**Background**

Cabling contractors end four-pair data cables at our patch panels and faceplates. They need a Category 6 RJ45 jack module: an unshielded eight-position socket for one cable, with a patch cord plugging into its front.

**Goals**

- Category 6 transmission to 250 MHz at 100 ohms, with any plug in the standard's test range.
- Plug contact force of at least 0.98 N, and 750 matings. A six-position plug must not damage the contacts.
- All eight wires are connected without stripping or soldering them singly, and can be reconnected 20 times.
- The cable is gripped by thumb, with 50 N or less, and can be freed again.
- A 50 N pull on plug or cable does no harm.

**Constraints**

- Volume: 5,000,000 a year. It is a middle-priced product, and unit cost decides between options that otherwise pass.
- Plug: IEC 60603-7, opening 11.9 x 6.8 mm.
- Panel: the module's body is 15.8 mm wide. The panel's stops meet its two top front corners 2.3 mm behind the face. A spring catch 7.5 mm wide drops behind a ledge 12.4 mm behind the face and 18.9 mm above the underside. Flexing that catch frees the module without tools.
- Room: 42 mm long from the face, and 23 mm high with a cable fitted.
- Cable: solid copper of 22 to 26 AWG (0.64 to 0.40 mm), 0.9 to 1.2 mm over the insulation, jacket 4.83 to 6.35 mm.
- Closing tool: the installers' present hand tool, which pushes along the module between its face and its rear with up to 300 N.
- Power over Ethernet: 57 V and 0.6 A a pair. Test voltage 1,000 V between contacts.
- Indoor use, with no sealing. Plastics to UL 94 V-0.

# The design

## What loads the jack

- **Closing.** I allow 37 N to drive one heavy wire into a contact that cuts its insulation. Eight take 8 x 37 = 296 N, nearly all that the tool gives, so the force needs a straight path to the face.
- **Pulling.** 50 N on the plug goes through its latch, and 50 N on the cable through every joint back to the panel's catch.
- **Plugging.** A six-position plug has plastic where contacts 1 and 8 meet a normal plug's slots. It presses these two much further down than the rest.
- **Crosstalk.** Pair 3-6 straddles pair 4-5 in the plug. The jack must cancel that coupling.

## Plug, board, wires, cable: one line

The plug takes the first 12.4 mm, an upright board 1.6, the wire contacts and their housing 16.2, and the cable saddle 7.9: 38.1 mm in all.

| Question | Taken | Alternative, and why it loses |
|---|---|---|
| Path from plug to wire | Circuit board between two sets of contacts | One strip from plug to wire. Cancelling needs plates of up to about 5 pF (an estimate). Between strip edges 0.25 mm apart in air, 1 pF takes 28 mm², or 70 mm of 0.4 mm strip |
| Board's stance | Upright, so the closing force meets it squarely | Flat under the plug. The upper wire row would stand about 10 mm above it: 37 x 10 = 370 N·mm on a 2.2 x 0.4 mm strip that yields at 44 |
| Pins in the board | Press-fit | Solder. The contacts already sit on their polycarbonate carrier, which solder heat would soften |
| Cable grip | Ratchet | A fixed bridge. Sized for a 6.35 mm jacket, it leaves 1.5 mm of slack on a 4.83 mm one |

## Eight springs at 1.02 mm pitch

All arms rise at 25 degrees in one plane and rest, preloaded, under the roofs of a comb. An inner contact is bent 8 degrees by preload, so its arm is formed at 25 + 8 = 33, and 5 more by the plug. If only the 8.3 mm arm flexed, its stress would be 1.5 x 110,000 x 0.4 x 0.227 / 8.3 = 1,800 MPa, against 750 MPa proof for hard phosphor bronze. So the strip runs on round a front bend of 1.95 mm mean radius and back along a beam to the board, and all of it flexes. I estimate about 680 MPa.

The same spring at positions 1 and 8 would turn at least 19 degrees, for about 680 x 19 / 13 = 990 MPa. These two get a bend of 2.33 mm radius, 1.1 mm wide, with a beam that tapers over 3.5 mm. Their tips end 0.6 mm shorter, because they swing back toward the board as they go down.

Plated holes of 1.0 mm can't stand in one row at 1.02 mm pitch. The beams therefore end at three heights, 2.5, 3.8 and 5.1 mm above the underside. This also parts neighbouring beams, which lessens crosstalk.

A separate sled carries the six inner contacts, so that they can be pressed into the board as a set. The two outer ones lie in the front housing's floor.

## Wire contacts that miss the plug's pins

The wire contacts (IDCs, for insulation displacement) stand in two rows of four, 8.2 mm apart. Straight pins would put the lower row among the plug contacts' holes, and the upper holes only 0.5 mm from the board's edge. Each blade is therefore cranked: the upper ones by 1.35 mm, the lower by 2.7 mm.

With both ends guided, a crank carries half of force times offset. The strip's section modulus is 2.2 x 0.4² / 6 = 0.059 mm³.

- Upper: 37 x 1.35 / 2 = 25 N·mm, or 425 MPa in the crank and 520 MPa at its 1.8 mm wide shoulders. The blade stands alone, but its pin, which the eye leaves 0.67 mm wide at the board's face, would yield: 520 x 1.8 / 0.67 = 1,400 MPa. The lower row's support therefore reaches up on two 0.4 mm webs between the blades, and its bar, 2.2 mm deep, fills the space between these cranks and the board too. The cranks' slope can still slide on the bar, so the load left on the pin has to be worked out, and the pin tested.
- Lower: 37 x 2.7 / 2 = 50 N·mm, or 850 MPa. It would yield, so a moulded support fills the space between crank and board.

The slot is 0.32 mm wide, under the thinnest copper of 0.40 mm.

## Closing, locking and reopening

A wire cap holds the eight wires in slots 1.25 mm wide, and the tool drives it home in one stroke. A tongue in the rear housing's roof drops a barb into the cap. Barb and recess lean 20 degrees, so a 50 N pull draws the tongue down with 50 x tan 20° = 18 N. A flat blade lifts it. Two rails stop an upturned cap 3.9 mm short of the IDCs.

The cable lies in a grooved saddle. A clip ratchets down on it in 0.4 mm steps. Its tooth stands 3.8 mm over the saddle at the last click and 6.6 mm at the highest one with all four teeth of each pawl engaged. Squeezing two tabs frees it.

## Pieces, materials and processes

At this volume every plastic piece is moulded and every contact is stamped from strip.

| Piece | Material | Process and what it asks |
|---|---|---|
| Front housing | ABS V0 | Moulded along the plug's axis, 0.5° draft; side slides for the latch windows |
| Sled | PC V0 | Moulded; contact grooves open to the pull |
| Plug contacts, 2 outer, 3 raised, 3 straight | Phosphor bronze, 0.4 mm | Progressive dies; 1.27 µm gold over nickel on the arms only; offsets bent to 3 thicknesses inside |
| Board | FR4, four layers | Etched, drilled and plated in panels |
| IDCs, 4 upper, 4 lower | Phosphor bronze, 0.4 mm | Progressive dies, tin plated; slot 0.8 of the thickness |
| IDC support | PBT-GF30 V0 | Moulded; cradle and bar open to the rear |
| Rear housing | PC V0 | Moulded; side slides for the latches, slits 0.7 mm wide for steel |
| Wire cap | PC V0 | Moulded; a slide from above for the clip's slots |
| Strain relief clip | PA6 V0 | Moulded; two side slides. Nylon bears the 2.7% strain of squeezing |

The board comes from a board maker. There are no screws or separate springs.

## Assembly from the sled outward

1. Hook the inner contacts onto the sled, add the outer two, and press all eight tails into the board.
2. Lay the support on the board's back. Press in the lower IDCs, then the upper ones.
3. Slide this unit into the front housing, the arms entering the comb.
4. Snap on the rear housing, whose four latches enter the front housing's windows and shut the board in. Test electrically.
5. Start the clip in the cap, and push the cap into the rear housing.

## Check against the brief

| Target | Verdict |
|---|---|
| Category 6 | **Missed by estimate**: near-end crosstalk is about 1 dB short with plugs at the ends of the test range. To be tested; the board's tracks and plates aren't in this model, and are trimmed on first samples. The board needs a second, opposed stage of plates, whose gain has to be worked out first |
| Contact force 0.98 N | **Missed at worst, by estimate**: 1.1 to 1.9 N, but 0.9 N in contacts 1 and 8 with every size at its worst. To be tested. The inner contacts would give as little with 6.5 degrees of preload; their 8 degrees give 0.9 x 13 / 11.5 = 1.02 N, at about 680 MPa. Only 4% is spare there, so contacts at their limits of size must be measured for force and lasting set |
| 750 matings | To be tested |
| Six-position plug | **Missed at worst, by estimate**: about 740 of 750 MPa in contacts 1 and 8, and a slight set if the plug is forced right down. To be tested. These two need a stronger strip. Age-hardened beryllium copper is dearer but bears about 1,100 MPa; being 1.19 times as stiff, it would see 880 and lift their 0.9 N to 1.07. Whether it springs back from the whole travel at this thickness and length has to be worked out first |
| Wires, 22 to 26 AWG | **Missed at worst, by estimate**: slots suit 0.9 to 1.2 mm insulation, but copper of 0.64 mm spreads each 0.94 mm wide tine by 0.16 mm, 3.3 mm from its root: 1.5 x 110,000 x 0.94 x 0.16 / 3.3² = 2,300 MPa. The tines take a set, and 0.40 mm copper may be loose in them afterwards. The tines must be longer and narrower; their stress, and their grip on every size of copper, have to be worked out first |
| 20 reconnections | **Missed by estimate**: the ends of the tongue's slits are strained locally beyond what polycarbonate bears repeatedly. The tongue must be thinner all the way from root to barb and its slits end in wider curves; its strain and its hold on the cap have to be worked out again |
| Tool, 300 N | Not shown: 296 N needed with the heaviest wire leaves 4 N for the tongue's friction, and there is little reserve in the corners of the cap's clip slots. How far blades of two lengths, cutting in turn, would lower the force has to be worked out, then tested |
| Thumb, 50 N | To be tested: about 45 N for full grip |
| Jackets, 4.83 to 6.35 mm | Met: the clip's gap spans 3.8 to 6.6 mm |
| 50 N on the plug | To be tested as a whole; one latch shoulder alone sees 50 / (2.4 x 1.8) = 12 MPa in shear |
| 50 N on the cable | To be tested: the jacket's grip is untried, and the window corners are near ABS's limit; what a radius above their 0.7 mm would spare them must be calculated first |
| Plug opening | Met: 11.91 x 6.83 mm, within 0.1 behind the lead-in |
| Panel seat | Met: 15.8 mm wide, notches 2.3 mm deep, ledge at 12.4 and 18.9 mm, 8.0 mm of room behind it for the 7.5 mm catch |
| Room, 42 x 23 mm | Met: 38.1 mm long, 20.3 mm high at the clip's highest full click |
| Power, 0.6 A a pair | To be tested; 0.3 A in one contact's strip loses about 1 mW |
| 1,000 V | To be tested: the least gap between contacts is 0.25 mm |
| V-0 plastics | Not shown: the grades are V-0, but only down to the thickness on their UL cards. These must cover the thinnest walls, among them the comb's 0.4 mm fins, the support's 0.4 mm webs, the cap's 0.5 mm lips and the clip's 0.8 mm arch, or the grade must change |
| 5,000,000 a year, unit cost | Processes suit the volume; not costed |

The model that follows doesn't yet have four changes asked for above: the board's second stage of plates, the stronger strip for contacts 1 and 8, the wire contacts' longer and narrower tines, and the thinner tongue. Each mends something you need from the jack, so all four hold up its release.

design.py (build123d, millimetres) builds the pieces and their assembly, and ends with product, the parts list, where each made piece names the folder of its shop programs. Its other words: bodies: what moves as one, the first standing still; joins: how the copies of a body hold; joints: a tree, each at 0 in the pose drawn; after: joints that move first; holds_by: the pair that keeps a setting, or hand, or load; flexible: thin and springy; stops: copies that meet at the end of a range; order: each copy with the way it comes from, and how far; show: about six seconds of the product at work; stands: false if it is held, hung or bolted down; mounted: what a wall, door or bench holds; comes_out: pulls right out; part_of: the larger machine; limbs: a latch, tab or flap that bends as part of its piece; yearly: how many are made in a year; spec: the ratings, loads, sizes and flows of such a product; turn: leaves its place by turning; tools: tool points with their payload.

FILE: design.py
"""Category 6 RJ45 jack module. x runs across it, y from its face to the cable, z up."""
from collections import namedtuple
from math import cos, radians, sin, sqrt, tan

from build123d import *


WIDTH, LENGTH = 15.8, 38.1
WALL, RIB_T, PLAY, DRAFT, EDGE_R, FACE_R = 1.0, 1.15, 0.1, 0.5, 0.3, 0.2
MARGIN = 2 * PLAY  # a latch's clearance, twice the moulding tolerance
SNAP_ROOM = 0.15  # past a catch as it drops in
FAR = 20.0  # clear of every piece

# RJ45 jack, IEC 60603-7
PLUG_W, PLUG_H, PLUG_Z, PITCH = 11.91, 6.83, 7.0, 1.02
STEP_W, STEP_Z, KEY_W, KEY_Z, CATCH_Y = 6.3, 15.4, 4.06, 17.2, 2.4
STOP_Y, STOP_Z, PLUG_NOSE_Y, PLUG_NOSE_Z = 8.6, 10.1, 10.8, 12.0  # a latched plug has about 0.2 of play
LANES = [(4.5 - pin) * PITCH for pin in range(1, 9)]

# Front housing, from its face
FACE_W, FACE_H, FACE_Z = 15.0, 18.06, 0.15
CREST_Y, CREST_Z = 12.4, 18.9  # the roof is a ramp and ledge for the panel's catch
NOTCH_X, NOTCH_Y, NOTCH_Z = 6.0, 2.3, 16.8
WING_X, WING_Y, WING_Z = 6.85, 18.0, 17.9
SHELF_X, SHELF_Y, SHELF_Z = 4.0, 14.0, 17.0
RELIEF_W, RELIEF_Y = 0.4, 11.6  # a slit at each wing's root lets it spring over its latches
WINDOW_Y, WINDOW_H, WINDOW_R, WINDOW_ZS = (14.0, 16.9), 3.6, 0.7, (4.5, 14.4)
LEDGE_W, LEDGE_Z, LEDGE_DEPTH, LEAD_IN, LEAD_DEPTH = 13.3, 5.8, 0.25, 0.3, 0.8
ICON_W, ICON_Z, ICON_DEPTH = 5.3, (1.5, 3.1), 0.9
TRACK_Y, HOOD_Y, HOOD_Z = 2.1, 3.3, (5.9, 6.55)
COMB_Y, COMB_DEPTH, GROOVE_W, FIN_POINT = (10.0, 11.1), 1.1, 0.62, 0.15  # deeper fins won't fill
ROOF_CORE_X, ROOF_CORE_Y, ROOF_CORE_Z = (4.4, 6.2), 3.4, (15.0, 16.9)

# Circuit board, upright behind the front housing, and the eye-of-needle pins in it
BOARD_W, BOARD_Z, BOARD_T, HOLE_D = 13.4, (1.2, 13.3), 1.6, 1.0
SEAT_Y = CREST_Y + BOARD_T
STRIP_T, BEND_RATIO = 0.4, 3  # of contacts and IDCs; the inside radius of their offsets, in thicknesses
PIN_W, PIN_L, NECK_W, NOSE_W = 1.1, 2.3, 0.8, 0.5  # only the bulge round the eye is over the hole, by 0.17 across its corners
EYE_Y, EYE_W, EYE_L, BULGE_L = 0.85, 0.42, 1.9, 2.7
PIN_OUT = PIN_L - BOARD_T

# Plug contacts. All arms lie in one plane, which leaves the floor at ARM_Y; they press a plug with 1.1 to 1.9 N
CONTACT_W, ARM_Y, ARM_ANGLE = 0.48, 4.9, 25
# the front bend's axis and width, the beam's taper from that width, the arm's tip, the degrees of preload and of travel; contacts are drawn seated, and free arms stand steeper by the preload
Loop = namedtuple("Loop", "y z width taper tip preload travel")
INNER = Loop(4.4, 4.4, 0.58, 0.5, 11.1, 8, 5)
OUTER = Loop(3.8, 3.7, 1.1, 3.5, 10.5, 5, 11)  # a six-position plug presses contacts 1 and 8 further down; their shorter tips clear the board
BEND_R, OUTER_R = ((PLUG_Z - loop.z) * cos(radians(ARM_ANGLE)) - (ARM_Y - loop.y) * sin(radians(ARM_ANGLE)) - STRIP_T / 2 for loop in (INNER, OUTER))
# where a beam steps up to its row of holes, and by how much; alternate rows lessen crosstalk
STRAIGHT, RAISED, OUTER_JOG = (0, 0), (0.6, 2.6), (3.5, 2.4)
JOG_ANGLE, TAB_W, TAB_L = 55, 1.4, 0.6
KINDS = [(OUTER, OUTER_R, OUTER_JOG), *[(INNER, BEND_R, RAISED), (INNER, BEND_R, STRAIGHT)] * 3, (OUTER, OUTER_R, OUTER_JOG)]
CONTACT_HOLES = [(x, loop.z - radius + jog[1]) for x, (loop, radius, jog) in zip(LANES, KINDS)]

# Sled, from the axis of the inner contacts' bends
RAIL_X, RAIL_Z, RAIL_R = (4.25, 5.3), (-BEND_R - STRIP_T / 2, 2.5), 0.5
MANDREL_R, DECK_L, DECK_Z, DECK_SLOT_Y, DECK_NOTCH_Y, FLANGE_X = 1.5, 6.0, 1.0, 1.0, 2.6, (4.7, 5.9)

# Insulation displacement contacts (IDCs) and their support, from the board's back
AXIS_Z, ROW, IDC_PITCH, FUNNEL_ANGLE = 8.2, 4.1, 2.8, 25
IDC_XS = [(k - 1.5) * IDC_PITCH for k in range(4)]
IDC_W, IDC_END_W, IDC_L = 2.2, 1.8, 10.6
SLOT_W, SLOT_Y, MOUTH_W, MOUTH_L = 0.32, 5.0, 1.2, 1.0  # the tapered tines spring over 22 to 26 AWG
CRANK_Y, UPPER_CRANK, LOWER_CRANK = 0.9, (1.35, 50), (-2.7, 75)  # a blade's rise from its pin, and the degrees of that step
UPPER_Z, LOWER_Z = AXIS_Z + ROW - UPPER_CRANK[0], AXIS_Z - ROW - LOWER_CRANK[0]
IDC_HOLES = [(x, z) for z in (UPPER_Z, LOWER_Z) for x in IDC_XS]
SUPPORT_W, SUPPORT_L, SUPPORT_Z, TIP_ROOM_Z = 11.2, 3.2, 1.3, (2.1, 5.4)
BAR_L, BAR_Z, WEB_W, WEB_L = 2.2, (UPPER_Z, 12.8), 0.4, 1.5  # the support's bar for the upper cranks, and the webs that carry it

# Rear housing, from the board's back
REAR_W, REAR_L, REAR_Z, REAR_END_Z = 15.7, 16.2, (0.05, 17.0), (0.15, 16.8)
NECK_X, NECK_Y = WING_X - PLAY / 2, WING_Y + MARGIN - SEAT_Y
LATCH_X, LATCH_RAMP = 7.3, 1.2  # lower than the wing's face, so that the wing isn't overstrained
RECESS_Y, RECESS_Z, RECESS_DEPTH = (5.1, 10.6), 14.1, 0.3
BAY_X, BAY_Y, BAY_Z = 4.7, (3.5, 5.6), 16.6  # takes the panel's catch
VEE = [(REAR_L, 15.0), (14.3, 14.5), (14.3, 13.4), (10.7, 9.7), (10.7, 6.8), (15.8, 1.3), (REAR_L, 1.3)]
TONGUE_W, TONGUE_Y, TONGUE_Z, SLIT_W, TONGUE_LIFT = 4.4, (7.9, 15.4), 15.5, 0.7, 8
BARB_Y, BARB_Z, BARB_L, BARB_LAND, GUSSET_L, GUSSET_Z = 14.3, 14.45, 1.1, 0.25, 5.0, 15.2
UNDERCUT = tan(radians(20))  # of barb and recess, so that a pull on the cap doesn't lift the tongue
HOOK = (GUSSET_Z - BARB_Z) * UNDERCUT
BULKHEAD_Y, PASSAGE_W, PASSAGE_H, BACKSTOP_H, BOSS_D, BOSS_Z = (4.5, 6.1), 2.35, 0.6, 1.2, 3.0, 8.75
POLAR_W, POLAR_Y = 1.0, 14.5  # rails in the pocket's lower corners let the cap in one way up only

# Wire cap, from its shoulders and the middle of the IDCs' two rows
CAP_Y = SEAT_Y + REAR_L
CAP_W, CAP_H, CAP_L, CAP_STROKE = 13.3, 13.7, REAR_L - BULKHEAD_Y[1] - MARGIN, 12
SHOULDER, SHOULDER_R = [(0, 6.8), (3.3, 6.7), (3.6, 2.5), (3.6, -1.0), (2.6, -7.85), (0, -7.9)], 0.6
BORE_X, BORE_Z, CHAMBER_Y, CHAMBER_Z = 5.5, 2.7, -4.2, (-5.0, 4.7)
RIB_L, SEPARATOR_H, SEPARATOR_L = 1.6, 2.6, 4.2
WIRE_W, WIRE_L, WIRE_MOUTH, LIP_GAP, LIP_T = 1.25, 2.6, 1.9, 0.75, 0.5  # for wires of 0.8 to 1.2 over the insulation
POCKET_W, POCKET_H, POCKET_L = 2.4, 0.7, 4.7
SADDLE_W, SADDLE_Z, CABLE_Z, CORE_W, CORE_L, CORE_Z = 4.4, (-6.75, -2.95), -0.2, 2.0, 3.0, (-5.6, -4.7)
GRIP_YS, GRIP_L = (1.0, 2.2, 3.4), 0.8
TOOTH_X, TOOTH_Z, TOOTH_DEPTH, TOOTH_PITCH, TEETH = 5.7, 6.45, 0.4, 0.4, 11
DETENT_W, DETENT_Z = TONGUE_W + 2 * MARGIN, 6.0  # open to the rear, so that the core draws its undercut
BARB_SWING = 0.1  # the barb's tip swings back this far while the tongue is lifted
DETENT_Y = BARB_Y - HOOK - BARB_SWING - SNAP_ROOM - REAR_L - (BARB_Z - AXIS_Z - DETENT_Z) * UNDERCUT

# Strain relief clip, from the crown of its arch; it stands at its last click, where its tooth is 3.8 over the saddle
CLIP_Y, CLIP_Z, CLIP_L, CLIP_LIFT = PLAY, 0.8, 5.3, 10
PLATE_W, PLATE_T, PLATE_Z, PLATE_BEVEL = 12.7, 1.2, (-2.4, 8.5), 1.0
PAWL_X, PAWL_Y, PAWL_T, PAWL_TEETH, PAWL_SQUEEZE = 5.6, 1.8, 1.1, 4, 9
CURL_X, CURL_Z, CURL_R = 4.25, 7.35, 0.7
PAD_W, PAD_L, PAD_T = 5.0, 3.6, 1.5
CABLE_R, ARCH_T, ARCH_GAP, ARCH_ANGLE, FOOT_Z = 3.3, 0.8, 1.1, 35, (-4.6, -3.0)  # for jackets of 4.83 to 6.35
BITE, BITE_Y = 0.5, (2.2, 2.8)
GUIDE_Z = CLIP_Z + PLATE_Z[0] - MARGIN


def section(y):
    """The plane across the jack at y; a sketch on it is drawn in x and z."""
    return Plane.XZ.offset(-y)


def block(x, y, z, taper=0, r=0, mode=Mode.ADD):
    """A rectangle at y[0], extruded to y[1]. x is a centred width, or the (inside, outside) of a mirrored pair."""
    width, places = (x[1] - x[0], (-sum(x) / 2, sum(x) / 2)) if isinstance(x, tuple) else (x, (0,))
    with BuildPart() as body:
        with BuildSketch(section(y[0])):
            RectangleRounded(width, z[1] - z[0], r) if r else Rectangle(width, z[1] - z[0])
        extrude(amount=y[0] - y[1])
        if taper:
            draft(body.faces().filter_by(Axis.Y, reverse=True), Plane((0, y[0], 0), z_dir=(0, y[1] - y[0], 0)), taper)
    with Locations([(place, 0, sum(z) / 2) for place in places]):
        add(body.part, mode=mode)


def pocket(x, y, z, taper=0, r=0):
    block(x, y, z, taper, r, Mode.SUBTRACT)


def about(middle, size):
    return middle - size / 2, middle + size / 2


def symmetric(half):
    return [*half, *((-x, y) for x, y in reversed(half))]


def slope(length):
    return length * tan(radians(DRAFT))


def arm_top(y):
    """The height of a plug contact's upper face at y."""
    return PLUG_Z + (y - ARM_Y) * tan(radians(ARM_ANGLE))


def joggle(y, z, rise, angle):
    """The two corners of an offset in the strip, which begins at y."""
    corner = y + (BEND_RATIO + 0.5) * STRIP_T * tan(radians(angle / 2))
    return [(corner, z), (corner + abs(rise) / tan(radians(angle)), z + rise)]


def strip(start, y, z, rise, angle):
    """Strip from start on, seen from the side, with an offset at y."""
    with BuildSketch() as side:
        with BuildLine():
            if rise:
                FilletPolyline((start, z), *joggle(y, z, rise, angle), (FAR, z + rise), radius=(BEND_RATIO + 0.5) * STRIP_T)
            else:
                Line((start, z), (FAR, z))
        trace(line_width=STRIP_T)
    return Plane.YZ * side.sketch


def plug_room():
    """The RJ45 opening, nominal at three quarters of its depth, with its stop face, latch steps and lead-in."""
    # its walls have twice the standard's draft
    grow, middle = 1.5 * slope(STOP_Y), PLUG_Z + PLUG_H / 2
    with BuildPart() as room:
        block(PLUG_W + grow, (0, COMB_Y[0]), about(middle, PLUG_H + grow), DRAFT)
        pocket(WIDTH, (STOP_Y, FAR), (STOP_Z, FAR))
        block(STEP_W + grow, (0, PLUG_NOSE_Y), (PLUG_NOSE_Z, STEP_Z), DRAFT)
        block(KEY_W, (0, CATCH_Y), (middle, KEY_Z))
        for y, lead in ((0, LEAD_IN), (LEAD_DEPTH, 0)):
            with BuildSketch(section(y)):
                with Locations((0, middle - lead)):
                    Rectangle(PLUG_W + 2 * lead, PLUG_H + 2 * lead)
        loft()
    return room.part


def windows():
    """The two latch windows of a wing, drawn in y and z."""
    with BuildSketch() as outline:
        with Locations([(sum(WINDOW_Y) / 2, z) for z in WINDOW_ZS]):
            RectangleRounded(WINDOW_Y[1] - WINDOW_Y[0], WINDOW_H, WINDOW_R)
    return outline.sketch


def make_front_housing():
    inward, track, outer = (TRACK_Y, CREST_Y), INNER.z + RAIL_Z[0], OUTER_R + STRIP_T / 2
    with BuildPart() as housing:
        for y, width, z in ((0, FACE_W, (FACE_Z, FACE_Z + FACE_H)), (CREST_Y, WIDTH, (0, CREST_Z)), (WING_Y, REAR_W, (PLAY, WING_Z))):
            with BuildSketch(section(y)):
                with Locations((0, sum(z) / 2)):
                    RectangleRounded(width, z[1] - z[0], EDGE_R)
        loft(ruled=True)
        fillet(housing.edges().group_by(Axis.Y)[0], FACE_R)
        # two wings with latch windows, and the shelves beside the panel's catch
        pocket(2 * WING_X, (CREST_Y, WING_Y), (-WALL, SHELF_Z), -DRAFT)
        pocket(2 * WING_X, (SHELF_Y, WING_Y), (0, FAR), -DRAFT)
        pocket(2 * SHELF_X, (CREST_Y, SHELF_Y), (0, FAR))
        pocket((WING_X - RELIEF_W, WING_X), (RELIEF_Y, SHELF_Y), (0, FAR))
        pocket((RAIL_X[1], WING_X), (RELIEF_Y, CREST_Y), (-WALL, SHELF_Z))
        extrude(Plane.YZ * windows(), WIDTH, both=True, mode=Mode.SUBTRACT)
        # face: notches that stop on the panel, ledge and icon slot
        pocket((NOTCH_X, WIDTH), (0, NOTCH_Y), (NOTCH_Z, FAR))
        pocket(LEDGE_W, (0, LEDGE_DEPTH), (LEDGE_Z, PLUG_Z))
        pocket(ICON_W, (0, ICON_DEPTH), ICON_Z, r=EDGE_R)
        # from behind: room for the plug's latch, the sled's track, the outer contacts' loops, cores, and room for the tips
        pocket(STEP_W, (CATCH_Y, CREST_Y), (STEP_Z - 2 * PLAY, KEY_Z), -DRAFT)
        pocket(2 * (RAIL_X[1] + PLAY), inward, (track, PLUG_Z + PLAY), -DRAFT)
        pocket(2 * (FLANGE_X[1] + MARGIN), inward, (track, INNER.z + MARGIN), -DRAFT)
        pocket(about(LANES[0], OUTER.width + MARGIN), (OUTER.y - outer - PLAY, CREST_Y), (OUTER.z - outer, HOOD_Z[0]), -DRAFT)
        pocket(ROOF_CORE_X, (ROOF_CORE_Y, CREST_Y), ROOF_CORE_Z, -DRAFT, EDGE_R)
        pocket(PLUG_W, (COMB_Y[1], CREST_Y), (PLUG_Z, PLUG_NOSE_Z - WALL))
        pocket(PLUG_W, (CREST_Y - PIN_OUT - PLAY, CREST_Y), (PLUG_Z, UPPER_Z + HOLE_D / 2))
        # between the rails the floor reaches over the contacts' bends; then the opening
        with BuildSketch(Plane.YZ):
            Polygon((TRACK_Y, HOOD_Z[0]), (HOOD_Y, HOOD_Z[1]), (HOOD_Y, PLUG_Z), (TRACK_Y, PLUG_Z), align=None)
        extrude(amount=RAIL_X[0] - PLAY, both=True)
        add(plug_room(), mode=Mode.SUBTRACT)
        # comb: its slots slope with the contacts, which press on their roofs; pointed fins lead them back in
        side, roof = GROOVE_W / 2, arm_top(COMB_Y[0])
        with BuildSketch(section(COMB_Y[0])):
            with Locations([(x, roof) for x in LANES]):
                Polygon(*symmetric([(side + FIN_POINT, -COMB_DEPTH), (side, 2 * FIN_POINT - COMB_DEPTH), (side, 0)]), align=None)
            Polygon(*symmetric([(LANES[0] + side + FIN_POINT, z) for z in (INNER.z, roof - COMB_DEPTH)]), align=None)
        extrude(amount=(COMB_Y[1] - COMB_Y[0]) / cos(radians(ARM_ANGLE)), dir=(0, cos(radians(ARM_ANGLE)), sin(radians(ARM_ANGLE))), mode=Mode.SUBTRACT)
    return housing.part


def make_sled():
    front, tail = TRACK_Y - INNER.y + PLAY, CREST_Y - INNER.y
    with BuildPart() as sled:
        block(RAIL_X, (front, tail - 2 * TAB_L), RAIL_Z)
        fillet(sled.edges().filter_by(Axis.X).group_by(Axis.Y)[0].group_by(Axis.Z)[-1], RAIL_R)
        block(FLANGE_X, (front, tail - PLAY), (RAIL_Z[0], 0))
        # deck: a round nose in the contacts' bends, a groove for each inner one, and a slot for each beam that steps up
        Cylinder(MANDREL_R, 2 * RAIL_X[0], rotation=(0, 90, 0))
        block(2 * RAIL_X[0], (0, DECK_L), (-MANDREL_R, DECK_Z))
        block(2 * RAIL_X[0], (INNER.taper, DECK_L), (RAIL_Z[0], 0))
        for x in LANES[1:4]:
            pocket(about(x, GROOVE_W), (0, DECK_L), (RAIL_Z[0], -MANDREL_R))
        with Locations([(x, DECK_SLOT_Y, 0) for x in LANES[1:7:2]]):
            Box(GROOVE_W, FAR, FAR, align=(Align.CENTER, Align.MIN, Align.CENTER), mode=Mode.SUBTRACT)
        pocket((LANES[1] + GROOVE_W / 2, RAIL_X[0]), (DECK_NOTCH_Y, DECK_L), (-FAR, FAR))
    return sled.part


def pin(root, way):
    """In a sketch: an eye-of-needle pin that enters the board at root."""
    Polygon(*symmetric([(NECK_W / 2, root), (NOSE_W / 2, root + way * PIN_L)])[::way], align=None)
    with Locations((0, root + way * EYE_Y)):
        Ellipse(PIN_W / 2, BULGE_L / 2)
        Ellipse(EYE_W / 2, EYE_L / 2, mode=Mode.SUBTRACT)


def beam_outline(loop):
    """Half of a contact's beam and tab, from its bend to the board."""
    tail = CREST_Y - loop.y
    return [(loop.width / 2, 0), (CONTACT_W / 2, loop.taper), (CONTACT_W / 2, tail - TAB_L), (TAB_W / 2, tail - TAB_L), (TAB_W / 2, tail)]


def arm_outline(loop, radius):
    """Half of a contact's bend and arm, from above. They narrow to keep 0.25 from their neighbours, and to enter the plug's slots."""
    return [(loop.width / 2, STRIP_T / 2 - radius), (CONTACT_W / 2, ARM_Y - loop.y), (CONTACT_W / 2, loop.tip - loop.y)]


def make_contact(loop, radius, jog):
    with BuildPart() as contact:
        with BuildSketch(Plane.YZ):
            with BuildLine():
                bend = CenterArc((0, 0), radius, 90 + ARM_ANGLE, 180 - ARM_ANGLE)
                PolarLine(bend @ 0, loop.tip - loop.y - (bend @ 0).X, ARM_ANGLE, length_mode=LengthMode.HORIZONTAL)
            trace(line_width=STRIP_T)
        extrude(amount=loop.width / 2, both=True)
        with BuildSketch():
            Polygon(*arm_outline(loop, radius)[:2], (CONTACT_W / 2, FAR), (loop.width / 2, FAR), align=None)
            mirror(about=Plane.YZ)
        extrude(amount=FAR, dir=(0, 0, 1), mode=Mode.SUBTRACT)
        beam = extrude(strip(0, jog[0], -radius, jog[1], JOG_ANGLE), TAB_W, both=True, mode=Mode.PRIVATE)
        with BuildSketch():
            Polygon(*symmetric(beam_outline(loop)), align=None)
            pin(CREST_Y - loop.y, 1)
        add(beam & extrude(amount=FAR, both=True, mode=Mode.PRIVATE))
    return contact.part


def make_outer_contact():
    return make_contact(OUTER, OUTER_R, OUTER_JOG)


def make_straight_contact():
    return make_contact(INNER, BEND_R, STRAIGHT)


def make_raised_contact():
    return make_contact(INNER, BEND_R, RAISED)


def blade_outline():
    """Half of an IDC's blade, from its shoulders on the board."""
    return [(IDC_END_W / 2, 0), (IDC_W / 2, CRANK_Y / 2), (IDC_W / 2, SLOT_Y), (IDC_END_W / 2, IDC_L)]


def make_idc(rise, angle):
    with BuildPart() as idc:
        extrude(strip(-FAR, CRANK_Y, 0, rise, angle), IDC_W, both=True)
        with BuildSketch():
            Polygon(*symmetric(blade_outline()), align=None)
            pin(0, -1)
            # the slot that grips the copper, and its bevelled mouth that cuts the insulation
            SlotArc(Edge.make_line((0, SLOT_Y), (0, IDC_L)), SLOT_W, mode=Mode.SUBTRACT)
            Polygon(*symmetric([(SLOT_W / 2, IDC_L - MOUTH_L), (MOUTH_W / 2, IDC_L)]), align=None, mode=Mode.SUBTRACT)
        extrude(amount=FAR, both=True, mode=Mode.INTERSECT)
    return idc.part


def make_upper_idc():
    return make_idc(*UPPER_CRANK)


def make_lower_idc():
    return make_idc(*LOWER_CRANK)

def upper_bar():
    """The support's bar, between the board and the upper IDCs' cranks."""
    with BuildPart() as bar:
        block(SUPPORT_W, (0, BAR_L), BAR_Z, DRAFT)
        extrude(strip(-FAR, CRANK_Y, UPPER_Z, *UPPER_CRANK), WIDTH, both=True, mode=Mode.SUBTRACT)
    return bar.part.solids().sort_by(Axis.Z)[-1]


def make_idc_support():
    with BuildPart() as support:
        # a cradle under the lower IDCs' cranks takes the push of the wires
        block(SUPPORT_W, (0, SUPPORT_L), (SUPPORT_Z, LOWER_Z), DRAFT)
        cranks = extrude(strip(-FAR, CRANK_Y, LOWER_Z, *LOWER_CRANK), WIDTH, both=True, mode=Mode.PRIVATE)
        add((support.part - cranks).solids().sort_by(Axis.Z)[0], mode=Mode.REPLACE)
        # room for the tips of the contacts' pins
        pocket(2 * LANES[0] + TAB_W, (0, PIN_OUT + PLAY), TIP_ROOM_Z)
        # two webs pass between the blades and carry the bar for the upper IDCs' cranks
        block(about(IDC_PITCH, WEB_W), (0, WEB_L), (LOWER_Z - WALL, UPPER_Z + WALL), DRAFT)
        add(upper_bar())
    return support.part


def make_board():
    with BuildPart() as board:
        with BuildSketch():
            with Locations((0, sum(BOARD_Z) / 2)):
                Rectangle(BOARD_W, BOARD_Z[1] - BOARD_Z[0])
            with Locations(CONTACT_HOLES + IDC_HOLES):
                Circle(HOLE_D / 2, mode=Mode.SUBTRACT)
        extrude(amount=BOARD_T)
    return board.part


def idc_ways(middle, y, width, height, taper=0):
    """A slot for each IDC's blade, with a funnel at its front."""
    for x in IDC_XS[2:]:
        for z in (middle - ROW, middle + ROW):
            pocket(about(x, width), y, about(z, height), taper)
            pocket(about(x, width), (y[0], y[0] + LEAD_DEPTH), about(z, height + 2 * LEAD_IN), FUNNEL_ANGLE)

def backstop(z, rise, angle):
    """A rib behind a row of cranks, which holds the IDCs when the wires are drawn out."""
    way, (y, blade) = -rise / abs(rise), joggle(CRANK_Y, z, rise, angle)[1]
    y, near, back = y + PASSAGE_H / 2 * tan(radians(angle / 2)), blade + way * PASSAGE_H / 2, BULKHEAD_Y[0] + LEAD_DEPTH
    with BuildSketch(Plane.YZ) as rib:
        far = near + way * BACKSTOP_H
        Polygon(*[(y, near), (back, near), (back, far), (y - BACKSTOP_H / tan(radians(angle)), far)][::int(way)], align=None)
        fillet(rib.vertices().sort_by(Axis.X)[1], BEND_RATIO * STRIP_T - PLAY)
    return extrude(rib.sketch, SUPPORT_W / 2 + MARGIN, both=True, mode=Mode.PRIVATE)


def tongue_room():
    """The way from the bay of the panel's catch to the barb, under the tongue, which thickens toward the barb."""
    with BuildPart() as room:
        block(TONGUE_W + SLIT_W, (BARB_Y, BAY_Y[0]), (BARB_Z, TONGUE_Z), -DRAFT)
        with BuildSketch(Plane.YZ):
            Polygon((BARB_Y, GUSSET_Z), (BARB_Y - HOOK, BARB_Z), (BARB_Y - HOOK, 0), (FAR, 0), (BARB_Y, FAR), (BARB_Y - GUSSET_L, TONGUE_Z + slope(GUSSET_L)), align=None)
        extrude(amount=WIDTH, both=True, mode=Mode.SUBTRACT)
    return room.part


def make_rear_housing():
    nose, latch = MARGIN - BOARD_T, WINDOW_Y[1] - SEAT_Y - SNAP_ROOM
    with BuildPart() as housing:
        for y, z in ((NECK_Y, REAR_Z), (BULKHEAD_Y[1], REAR_Z), (REAR_L, REAR_END_Z)):
            with BuildSketch(section(y)):
                with Locations((0, sum(z) / 2)):
                    RectangleRounded(REAR_W, z[1] - z[0], EDGE_R)
        loft(ruled=True)
        # neck with four ramped latches
        block(2 * NECK_X, (NECK_Y, nose), (REAR_Z[0], SHELF_Z - MARGIN), DRAFT)
        with BuildSketch(Plane.YZ):
            with Locations([(latch / 2, z) for z in WINDOW_ZS]):
                RectangleRounded(latch, WINDOW_H - 2 * PLAY, WINDOW_R)
        pads = extrude(amount=WIDTH, both=True, mode=Mode.PRIVATE)
        with BuildSketch():
            Polygon(*symmetric([(NECK_X - PLAY, 0), (LATCH_X, LATCH_RAMP), (LATCH_X, latch)]), align=None)
        add(pads & extrude(amount=FAR, mode=Mode.PRIVATE))
        # the board's seat and boss, room for the IDCs and their support, eight passages and their backstops
        pocket(WIDTH, (nose, 0), (BOARD_Z[0] - PLAY, BOARD_Z[1] + PLAY))
        pocket(SUPPORT_W + 2 * PLAY, (BULKHEAD_Y[0], 0), (SUPPORT_Z - PLAY, AXIS_Z + ROW + PASSAGE_H), -DRAFT)
        for y, end, radius, mode in ((BULKHEAD_Y[0], 0, BOSS_D / 2, Mode.ADD), (0, BULKHEAD_Y[0], BOSS_D / 2 - WALL, Mode.SUBTRACT)):
            with BuildSketch(section(y)):
                with Locations((0, BOSS_Z)):
                    Circle(radius)
            extrude(amount=y - end, taper=DRAFT, mode=mode)
        idc_ways(AXIS_Z, BULKHEAD_Y, PASSAGE_W, PASSAGE_H)
        add([backstop(UPPER_Z, *UPPER_CRANK), backstop(LOWER_Z, *LOWER_CRANK)])
        # the cap's pocket with its two rails, side cut-outs and recesses, and the bay
        pocket(CAP_W + PLAY, (BULKHEAD_Y[1], REAR_L), about(AXIS_Z, CAP_H + PLAY), -DRAFT, FACE_R)
        with BuildSketch(Plane.YZ):
            Polygon(*VEE, align=None)
        extrude(amount=WIDTH, both=True, mode=Mode.SUBTRACT)
        block((CAP_W / 2 - POLAR_W, CAP_W / 2 + LEAD_IN), (BULKHEAD_Y[1], POLAR_Y), (WALL, AXIS_Z - CAP_H / 2 + POLAR_W), DRAFT)
        with BuildSketch(Plane.YZ.offset(-REAR_W / 2), Plane.YZ.offset(REAR_W / 2)):
            with Locations((RECESS_Y[0], RECESS_Z)):
                RectangleRounded(RECESS_Y[1] - RECESS_Y[0], FAR, WINDOW_R, align=Align.MIN)
        extrude(amount=RECESS_DEPTH, both=True, mode=Mode.SUBTRACT)
        pocket(2 * BAY_X, (BAY_Y[0], nose), (BARB_Z - slope(BARB_Y - BAY_Y[0]), FAR), -DRAFT)
        pocket(2 * BAY_X, (nose, 0), (BOARD_Z[1], FAR))
        pocket(2 * BAY_X, BAY_Y, (BAY_Z, FAR))
        # tongue between two slits, with the barb that holds the cap
        add(tongue_room(), mode=Mode.SUBTRACT)
        pocket(TONGUE_W + SLIT_W, (BARB_Y - HOOK, REAR_L), (BARB_Z, GUSSET_Z))
        with BuildSketch(Plane.YZ):
            Polygon((BARB_Y - HOOK, BARB_Z), (BARB_Y + BARB_LAND, BARB_Z), (BARB_Y + BARB_L, GUSSET_Z), (BARB_Y, GUSSET_Z), align=None)
        extrude(amount=TONGUE_W / 2, both=True)
        pocket((TONGUE_W / 2, TONGUE_W / 2 + SLIT_W), (TONGUE_Y[0], REAR_L), (AXIS_Z, FAR), -DRAFT)
        with Locations([(side * (TONGUE_W + SLIT_W) / 2, TONGUE_Y[0], AXIS_Z) for side in (-1, 1)]):
            Cylinder(SLIT_W / 2, FAR, align=(Align.CENTER, Align.CENTER, Align.MIN), mode=Mode.SUBTRACT)
        pocket(TONGUE_W + SLIT_W, (TONGUE_Y[1], REAR_L), (AXIS_Z, FAR))
    return housing.part


def plate_section(play):
    """The clip's plate from above. Its front corners are bevelled, so that its slots leave a full wall at the cap's shoulders."""
    side = PLATE_W / 2 + play
    with BuildSketch() as outline:
        Polygon(*symmetric([(side - PLATE_BEVEL, -play), (side, PLATE_BEVEL - play), (side, PLATE_T + play)]), align=None)
    return outline.sketch


def make_wire_cap():
    front, end = -CAP_L, LENGTH - CAP_Y
    with BuildPart() as cap:
        block(REAR_W, (0, end), about(0, FAR), DRAFT)
        with BuildSketch(Plane.YZ) as shoulder:
            Polygon(*SHOULDER, align=None)
            fillet(shoulder.vertices().sort_by(Axis.X)[2:], SHOULDER_R)
        extrude(amount=WIDTH, both=True, mode=Mode.INTERSECT)
        block(CAP_W, (0, front), about(0, CAP_H), DRAFT, EDGE_R)
        # cable chamber, and the cored saddle that runs out of it
        pocket(2 * BORE_X, (CHAMBER_Y, 0), CHAMBER_Z, -DRAFT, EDGE_R)
        pocket(2 * TOOTH_X, (0, end), (CHAMBER_Z[0] - slope(-CHAMBER_Y), FAR), -DRAFT, EDGE_R)
        block(SADDLE_W, (CHAMBER_Y, end), SADDLE_Z, DRAFT, EDGE_R)
        with BuildSketch(section(CHAMBER_Y)):
            with Locations((0, CABLE_Z)):
                Circle(CABLE_R)
        extrude(amount=CHAMBER_Y - end, taper=-DRAFT, mode=Mode.SUBTRACT)
        pocket(CORE_W, (end, end - CORE_L), CORE_Z, DRAFT, EDGE_R)
        # spine, cross rib and pair separators part four quadrants
        pocket((RIB_T / 2, BORE_X), (front, CHAMBER_Y), about(0, 2 * BORE_Z), DRAFT)
        block(2 * BORE_X, (CHAMBER_Y, CHAMBER_Y - RIB_L), about(0, RIB_T))
        block(about(sum(IDC_XS[2:]) / 2, RIB_T), (CHAMBER_Y, CHAMBER_Y - SEPARATOR_L), about(0, SEPARATOR_H), DRAFT, EDGE_R)
        # eight retainers: each wire lies in a slot that bridges its IDC's pocket, pinched by two thin lips at the outside
        idc_ways(0, (front, front + POCKET_L), POCKET_W, POCKET_H, DRAFT)
        for width, depth, reach in ((WIRE_W, WIRE_L, CAP_H / 2 - LIP_T), (LIP_GAP, WIRE_L - PLAY, CAP_H)):
            with BuildSketch():
                with Locations([(x, front) for x in IDC_XS]):
                    SlotOverall(2 * depth, width, rotation=90)
                    Polygon(*symmetric([(WIRE_MOUTH / 2, 0), (width / 2, (WIRE_MOUTH - width) / 2 / tan(radians(FUNNEL_ANGLE)))]), align=None)
            extrude(amount=reach, both=True, mode=Mode.SUBTRACT)
        # rebates for the housing's rails, and grooves across the saddle whose edges bite the jacket
        pocket((CAP_W / 2 - POLAR_W - PLAY, FAR), (POLAR_Y + MARGIN - REAR_L, front), (-FAR, POLAR_W + PLAY - CAP_H / 2), -DRAFT)
        with BuildSketch(*[section(y) for y in GRIP_YS]):
            with Locations((0, CABLE_Z)):
                Circle(CABLE_R + BITE)
        extrude(amount=-GRIP_L, mode=Mode.SUBTRACT)
        # recess for the tongue's barb, the clip's guide slots and ratchet teeth
        with BuildSketch(Plane.YZ):
            Polygon((DETENT_Y, DETENT_Z), (0, DETENT_Z), (0, CAP_H / 2), (DETENT_Y + (CAP_H / 2 - DETENT_Z) * UNDERCUT, CAP_H / 2), align=None)
        extrude(amount=DETENT_W / 2, both=True, mode=Mode.SUBTRACT)
        extrude(Pos(0, CLIP_Y, GUIDE_Z) * plate_section(PLAY), FAR, mode=Mode.SUBTRACT)
        with BuildSketch(section(CLIP_Y + PLATE_T)):
            with Locations([(0, TOOTH_Z - k * TOOTH_PITCH) for k in range(-1, TEETH)]):
                Polygon(*symmetric([(TOOTH_X, -TOOTH_PITCH), (TOOTH_X + TOOTH_DEPTH, 0)]), align=None)
        extrude(amount=-FAR, mode=Mode.SUBTRACT)
    return cap.part


def make_clip():
    pawl, arm = TOOTH_Z - (TEETH - 1) * TOOTH_PITCH - CLIP_Z, PAWL_X - PAWL_T / 2
    with BuildPart() as clip:
        # plate, and the springy arch that a curved window sets free
        extrude(Pos(0, 0, PLATE_Z[0]) * plate_section(0), PLATE_Z[1] - PLATE_Z[0])
        with BuildSketch(section(0)):
            SlotArc(Edge.make_circle(CABLE_R + ARCH_T + ARCH_GAP / 2, Plane((0, FOOT_Z[1])), 90 - ARCH_ANGLE, 90 + ARCH_ANGLE), ARCH_GAP)
        extrude(amount=-PLATE_T, mode=Mode.SUBTRACT)
        block(2 * PAWL_X, (0, PLATE_T), (FOOT_Z[1], PLATE_Z[0]))
        block(2 * PAWL_X, (0, CLIP_L), FOOT_Z)
        with Locations((0, 0, FOOT_Z[1])):
            Cylinder(CABLE_R + ARCH_T, CLIP_L, 180, (-90, 0, 180), (None, None, Align.MIN))
        with BuildSketch(section(0)):
            with Locations((0, -FAR / 2)):
                SlotOverall(FAR, 2 * CABLE_R, rotation=90)
        extrude(amount=-CLIP_L, mode=Mode.SUBTRACT)
        # a tooth under its crown presses the jacket into the saddle's grooves
        block(CABLE_R, BITE_Y, (-BITE, 0))
        # a thumb pad over it, which also stops the pawl arms before they are overstrained
        block(PAD_W, (PLATE_T, PAD_L), (PLATE_Z[1] - PAD_T, PLATE_Z[1]))
        # two pawl arms stand on its feet; squeezing their curled tops draws the pawls out of the teeth
        with BuildSketch(section(PAWL_Y)):
            with BuildLine():
                FilletPolyline((arm, FOOT_Z[1]), (arm, CURL_Z), (CURL_X, CURL_Z), radius=CURL_R)
            trace(line_width=PAWL_T)
            with Locations([(0, pawl + k * TOOTH_PITCH) for k in range(PAWL_TEETH)]):
                Polygon((PAWL_X, 0), (PAWL_X, -TOOTH_PITCH), (TOOTH_X - PLAY / 2, -TOOTH_PITCH), (TOOTH_X + TOOTH_DEPTH - PLAY / 2, 0), align=None)
            mirror(about=Plane.YZ)
        extrude(amount=PAWL_Y - CLIP_L)
    return clip.part


if __name__ == "__main__":
    outer, straight, raised = make_outer_contact(), make_straight_contact(), make_raised_contact()
    upper, lower = make_upper_idc(), make_lower_idc()
    assembly = Compound(children=[
        Location((0, 0, 0)) * make_front_housing(),  # Front housing-1
        Location((0, INNER.y, INNER.z)) * make_sled(),  # Sled-1
        *[Location((x, OUTER.y, OUTER.z)) * outer for x in LANES[0::7]],  # Outer contact
        *[Location((x, INNER.y, INNER.z)) * raised for x in LANES[1:7:2]],  # Raised contact
        *[Location((x, INNER.y, INNER.z)) * straight for x in LANES[2:7:2]],  # Straight contact
        Location((0, SEAT_Y, 0), (90, 0, 0)) * make_board(),  # Board-1
        Location((0, SEAT_Y, 0)) * make_idc_support(),  # IDC support-1
        *[Location((x, SEAT_Y, UPPER_Z)) * upper for x in IDC_XS],  # Upper IDC
        *[Location((x, SEAT_Y, LOWER_Z)) * lower for x in IDC_XS],  # Lower IDC
        Location((0, SEAT_Y, 0)) * make_rear_housing(),  # Rear housing-1
        Location((0, CAP_Y, AXIS_Z)) * make_wire_cap(),  # Wire cap-1
        Location((0, CAP_Y + CLIP_Y, AXIS_Z + CLIP_Z)) * make_clip(),  # Strain relief clip-1
    ])

IVORY, PALE_GOLD = "#f6f3e7 plastic", "#b9ae8c gold"
CONTACTS = ["Outer contact-1", *(f"{kind} contact-{n}" for n in range(1, 4) for kind in ("Raised", "Straight")), "Outer contact-2"]
UPPERS, LOWERS = ([f"{row} IDC-{n}" for n in range(1, 5)] for row in ("Upper", "Lower"))
ARMS = [f"contact {pin}" for pin in range(1, 9)]
ROOT_Z = {INNER: 1.1, OUTER: 0.5}  # over the bend's axis, clear of the beam
PAWL_ROOT, PAWL_SIDE = FOOT_Z[1] + PLAY, CABLE_R + ARCH_T + PLAY
PAWLS = {"left pawl": (-1, -FAR, -PAWL_SIDE), "right pawl": (1, PAWL_SIDE, FAR)}
TONGUE_ROOT, TONGUE_SIDE = TONGUE_Y[0] + PLAY, TONGUE_W / 2 + 2 * PLAY

product = {
    "name": "Category 6 RJ45 jack module",
    "yearly": 5000000,
    "pieces": {
        "Front housing": {"folder": "front_housing", "material": "ABS V0", "finish": "#0580e6 plastic"},
        "Sled": {"folder": "sled", "material": "PC V0", "finish": "white plastic"},
        # contacts and IDCs are CuSn8 in spring temper (750 MPa proof); only the contacts' arms are gilt
        "Outer contact": {"folder": "outer_contact", "material": "phosphor bronze", "finish": PALE_GOLD, "flexible": True},
        "Straight contact": {"folder": "straight_contact", "material": "phosphor bronze", "finish": PALE_GOLD, "flexible": True},
        "Raised contact": {"folder": "raised_contact", "material": "phosphor bronze", "finish": PALE_GOLD, "flexible": True},
        "Board": {"folder": "board", "material": "FR4", "finish": "green"},
        "IDC support": {"folder": "idc_support", "material": "PBT-GF30 V0", "finish": IVORY},
        "Upper IDC": {"folder": "upper_idc", "material": "phosphor bronze", "finish": "tin"},
        "Lower IDC": {"folder": "lower_idc", "material": "phosphor bronze", "finish": "tin"},
        "Rear housing": {"folder": "rear_housing", "material": "PC V0", "finish": IVORY},
        "Wire cap": {"folder": "wire_cap", "material": "PC V0", "finish": IVORY},
        # nylon fills the thin arch and pawl arms, which polycarbonate won't
        "Strain relief clip": {"folder": "clip", "material": "PA6 V0", "finish": IVORY},
    },
    "bodies": {"jack": [], "cap": ["Wire cap-1"], "clip": ["Strain relief clip-1"]},
    "joins": [["Rear housing-1", "Front housing-1", "snap"], *([pin, "Board-1", "press"] for pin in CONTACTS + UPPERS + LOWERS)],
    "joints": [
        {"name": "cap", "type": "slide", "on": "jack", "moves": "cap", "at": [0, CAP_Y, AXIS_Z], "axis": [0, 1, 0],
         "range": [0, CAP_STROKE], "comes_out": True, "after": {"tongue": TONGUE_LIFT}, "holds_by": ["tongue", "Wire cap-1"]},
        # both pawls hold it; going down they click over the teeth unsqueezed
        {"name": "clip", "type": "slide", "on": "cap", "moves": "clip", "at": [0, CAP_Y + CLIP_Y, AXIS_Z + CLIP_Z], "axis": [0, 0, 1],
         "range": [-MARGIN, CLIP_LIFT], "comes_out": True, "after": dict.fromkeys(PAWLS, PAWL_SQUEEZE), "holds_by": ["left pawl", "Wire cap-1"]},
    ],
    "stops": [{"joint": "cap", "at": 0, "between": ["Wire cap-1", "Rear housing-1"]},
              {"joint": "clip", "at": -MARGIN, "between": ["Strain relief clip-1", "Wire cap-1"]}],
    # each limb bends along its length, and a contact mostly in its front bend and beam, not at one hinge
    "limbs": [
        {"name": "tongue", "of": "Rear housing-1", "box": [[-TONGUE_SIDE, TONGUE_ROOT, BARB_Z - PLAY], [TONGUE_SIDE, REAR_L, REAR_Z[1]]],
         "at": [0, SEAT_Y + TONGUE_ROOT, (TONGUE_Z + REAR_Z[1]) / 2], "axis": [1, 0, 0], "range": [0, TONGUE_LIFT]},
        *({"name": name, "of": copy, "box": [[-loop.width, -FAR, ROOT_Z[loop]], [loop.width, FAR, FAR]],
           "at": [x, loop.y - sqrt(radius ** 2 - ROOT_Z[loop] ** 2), loop.z + ROOT_Z[loop]], "axis": [-1, 0, 0], "range": [0, loop.travel]}
          for name, copy, x, (loop, radius, _) in zip(ARMS, CONTACTS, LANES, KINDS)),
        *({"name": name, "of": "Strain relief clip-1", "box": [[x0, PAWL_Y - PLAY, PAWL_ROOT], [x1, FAR, FAR]],
           "at": [side * (PAWL_X - PAWL_T / 2), CAP_Y + CLIP_Y + PAWL_Y, AXIS_Z + CLIP_Z + PAWL_ROOT], "axis": [0, -side, 0], "range": [0, PAWL_SQUEEZE]}
          for name, (side, x0, x1) in PAWLS.items()),
    ],
    "order": [  # the cap is shut with a tool that bears on its shoulders and on the jack's face
        {"group": "insert", "steps": [
            {"put": ["Sled-1"]},
            *({"put": copies, "turn": {"at": [0, INNER.y, INNER.z], "axis": [-1, 0, 0], "angle": ARM_ANGLE}, "path": [[0, 0, -LEAD_IN], [0, -FAR, 0]]}
              for copies in (CONTACTS[1:7:2], CONTACTS[2:7:2], CONTACTS[0::7])),
            {"put": ["Board-1"], "from": [0, 1, 0], "travel": 5},
            {"put": ["IDC support-1"], "from": [0, 1, 0], "travel": 5},
            # the IDCs are pressed in by a tool that bears behind their cranks
            {"put": LOWERS, "from": [0, 1, 0], "travel": 8},
            {"put": UPPERS, "from": [0, 1, 0], "travel": 8}]},
        {"group": "cap", "steps": [{"put": ["Wire cap-1"]}, {"put": ["Strain relief clip-1"], "from": [0, 0, 1], "travel": CLIP_LIFT + WALL}]},
        {"put": ["Front housing-1"]},
        {"put": ["@insert"], "from": [0, 1, 0], "travel": 18},
        {"put": ["Rear housing-1"], "from": [0, 1, 0], "travel": 14},
        {"put": ["@cap"], "from": [0, 1, 0], "travel": CAP_STROKE},
    ],
    "show": [
        {"move": {"tongue": TONGUE_LIFT}, "seconds": 0.4},
        {"move": {"cap": CAP_STROKE}, "seconds": 1.2},
        {"move": {"cap": 0}, "seconds": 1.2},
        {"move": {"tongue": 0}, "seconds": 0.3},
        {"move": dict.fromkeys(PAWLS, PAWL_SQUEEZE), "seconds": 0.3},
        {"move": {"clip": (TEETH - 2) * TOOTH_PITCH}, "seconds": 0.6},
        {"move": {"clip": 0}, "seconds": 0.6},
        {"move": dict.fromkeys(PAWLS, 0), "seconds": 0.3},
        {"move": dict.fromkeys(ARMS, INNER.travel), "seconds": 0.7},
        {"move": dict.fromkeys(ARMS, 0), "seconds": 0.7},
    ],
    "stands": False, "mounted": ["Front housing-1"], "part_of": "patch panel",

    "spec": {
        "size": [WIDTH, LENGTH, CREST_Z], "grams": 8, "mates": [["Front housing-1", "RJ45 jack"]],
        "swap": {"pull": [0, 1, 0], "grip": "Rear housing-1", "tools": False},  # its release is the panel's catch on the roof's ledge
        "volts": 57, "amps": dict.fromkeys(CONTACTS + UPPERS + LOWERS, 0.3),  # power over Ethernet, 0.6 A a pair
        "loads": [{"on": "Wire cap-1", "newtons": 50, "way": [0, 1, 0]},  # a pull on the cable
                  {"on": "Front housing-1", "newtons": 50, "way": [0, -1, 0], "at": [(KEY_W + STEP_W) / 4, CATCH_Y, (STEP_Z + KEY_Z) / 2]},  # and on the plug
                  *({"on": idc, "newtons": 37, "way": [0, -1, 0]} for idc in (UPPERS[0], LOWERS[0]))],  # a wire driven into its slot
    },
}
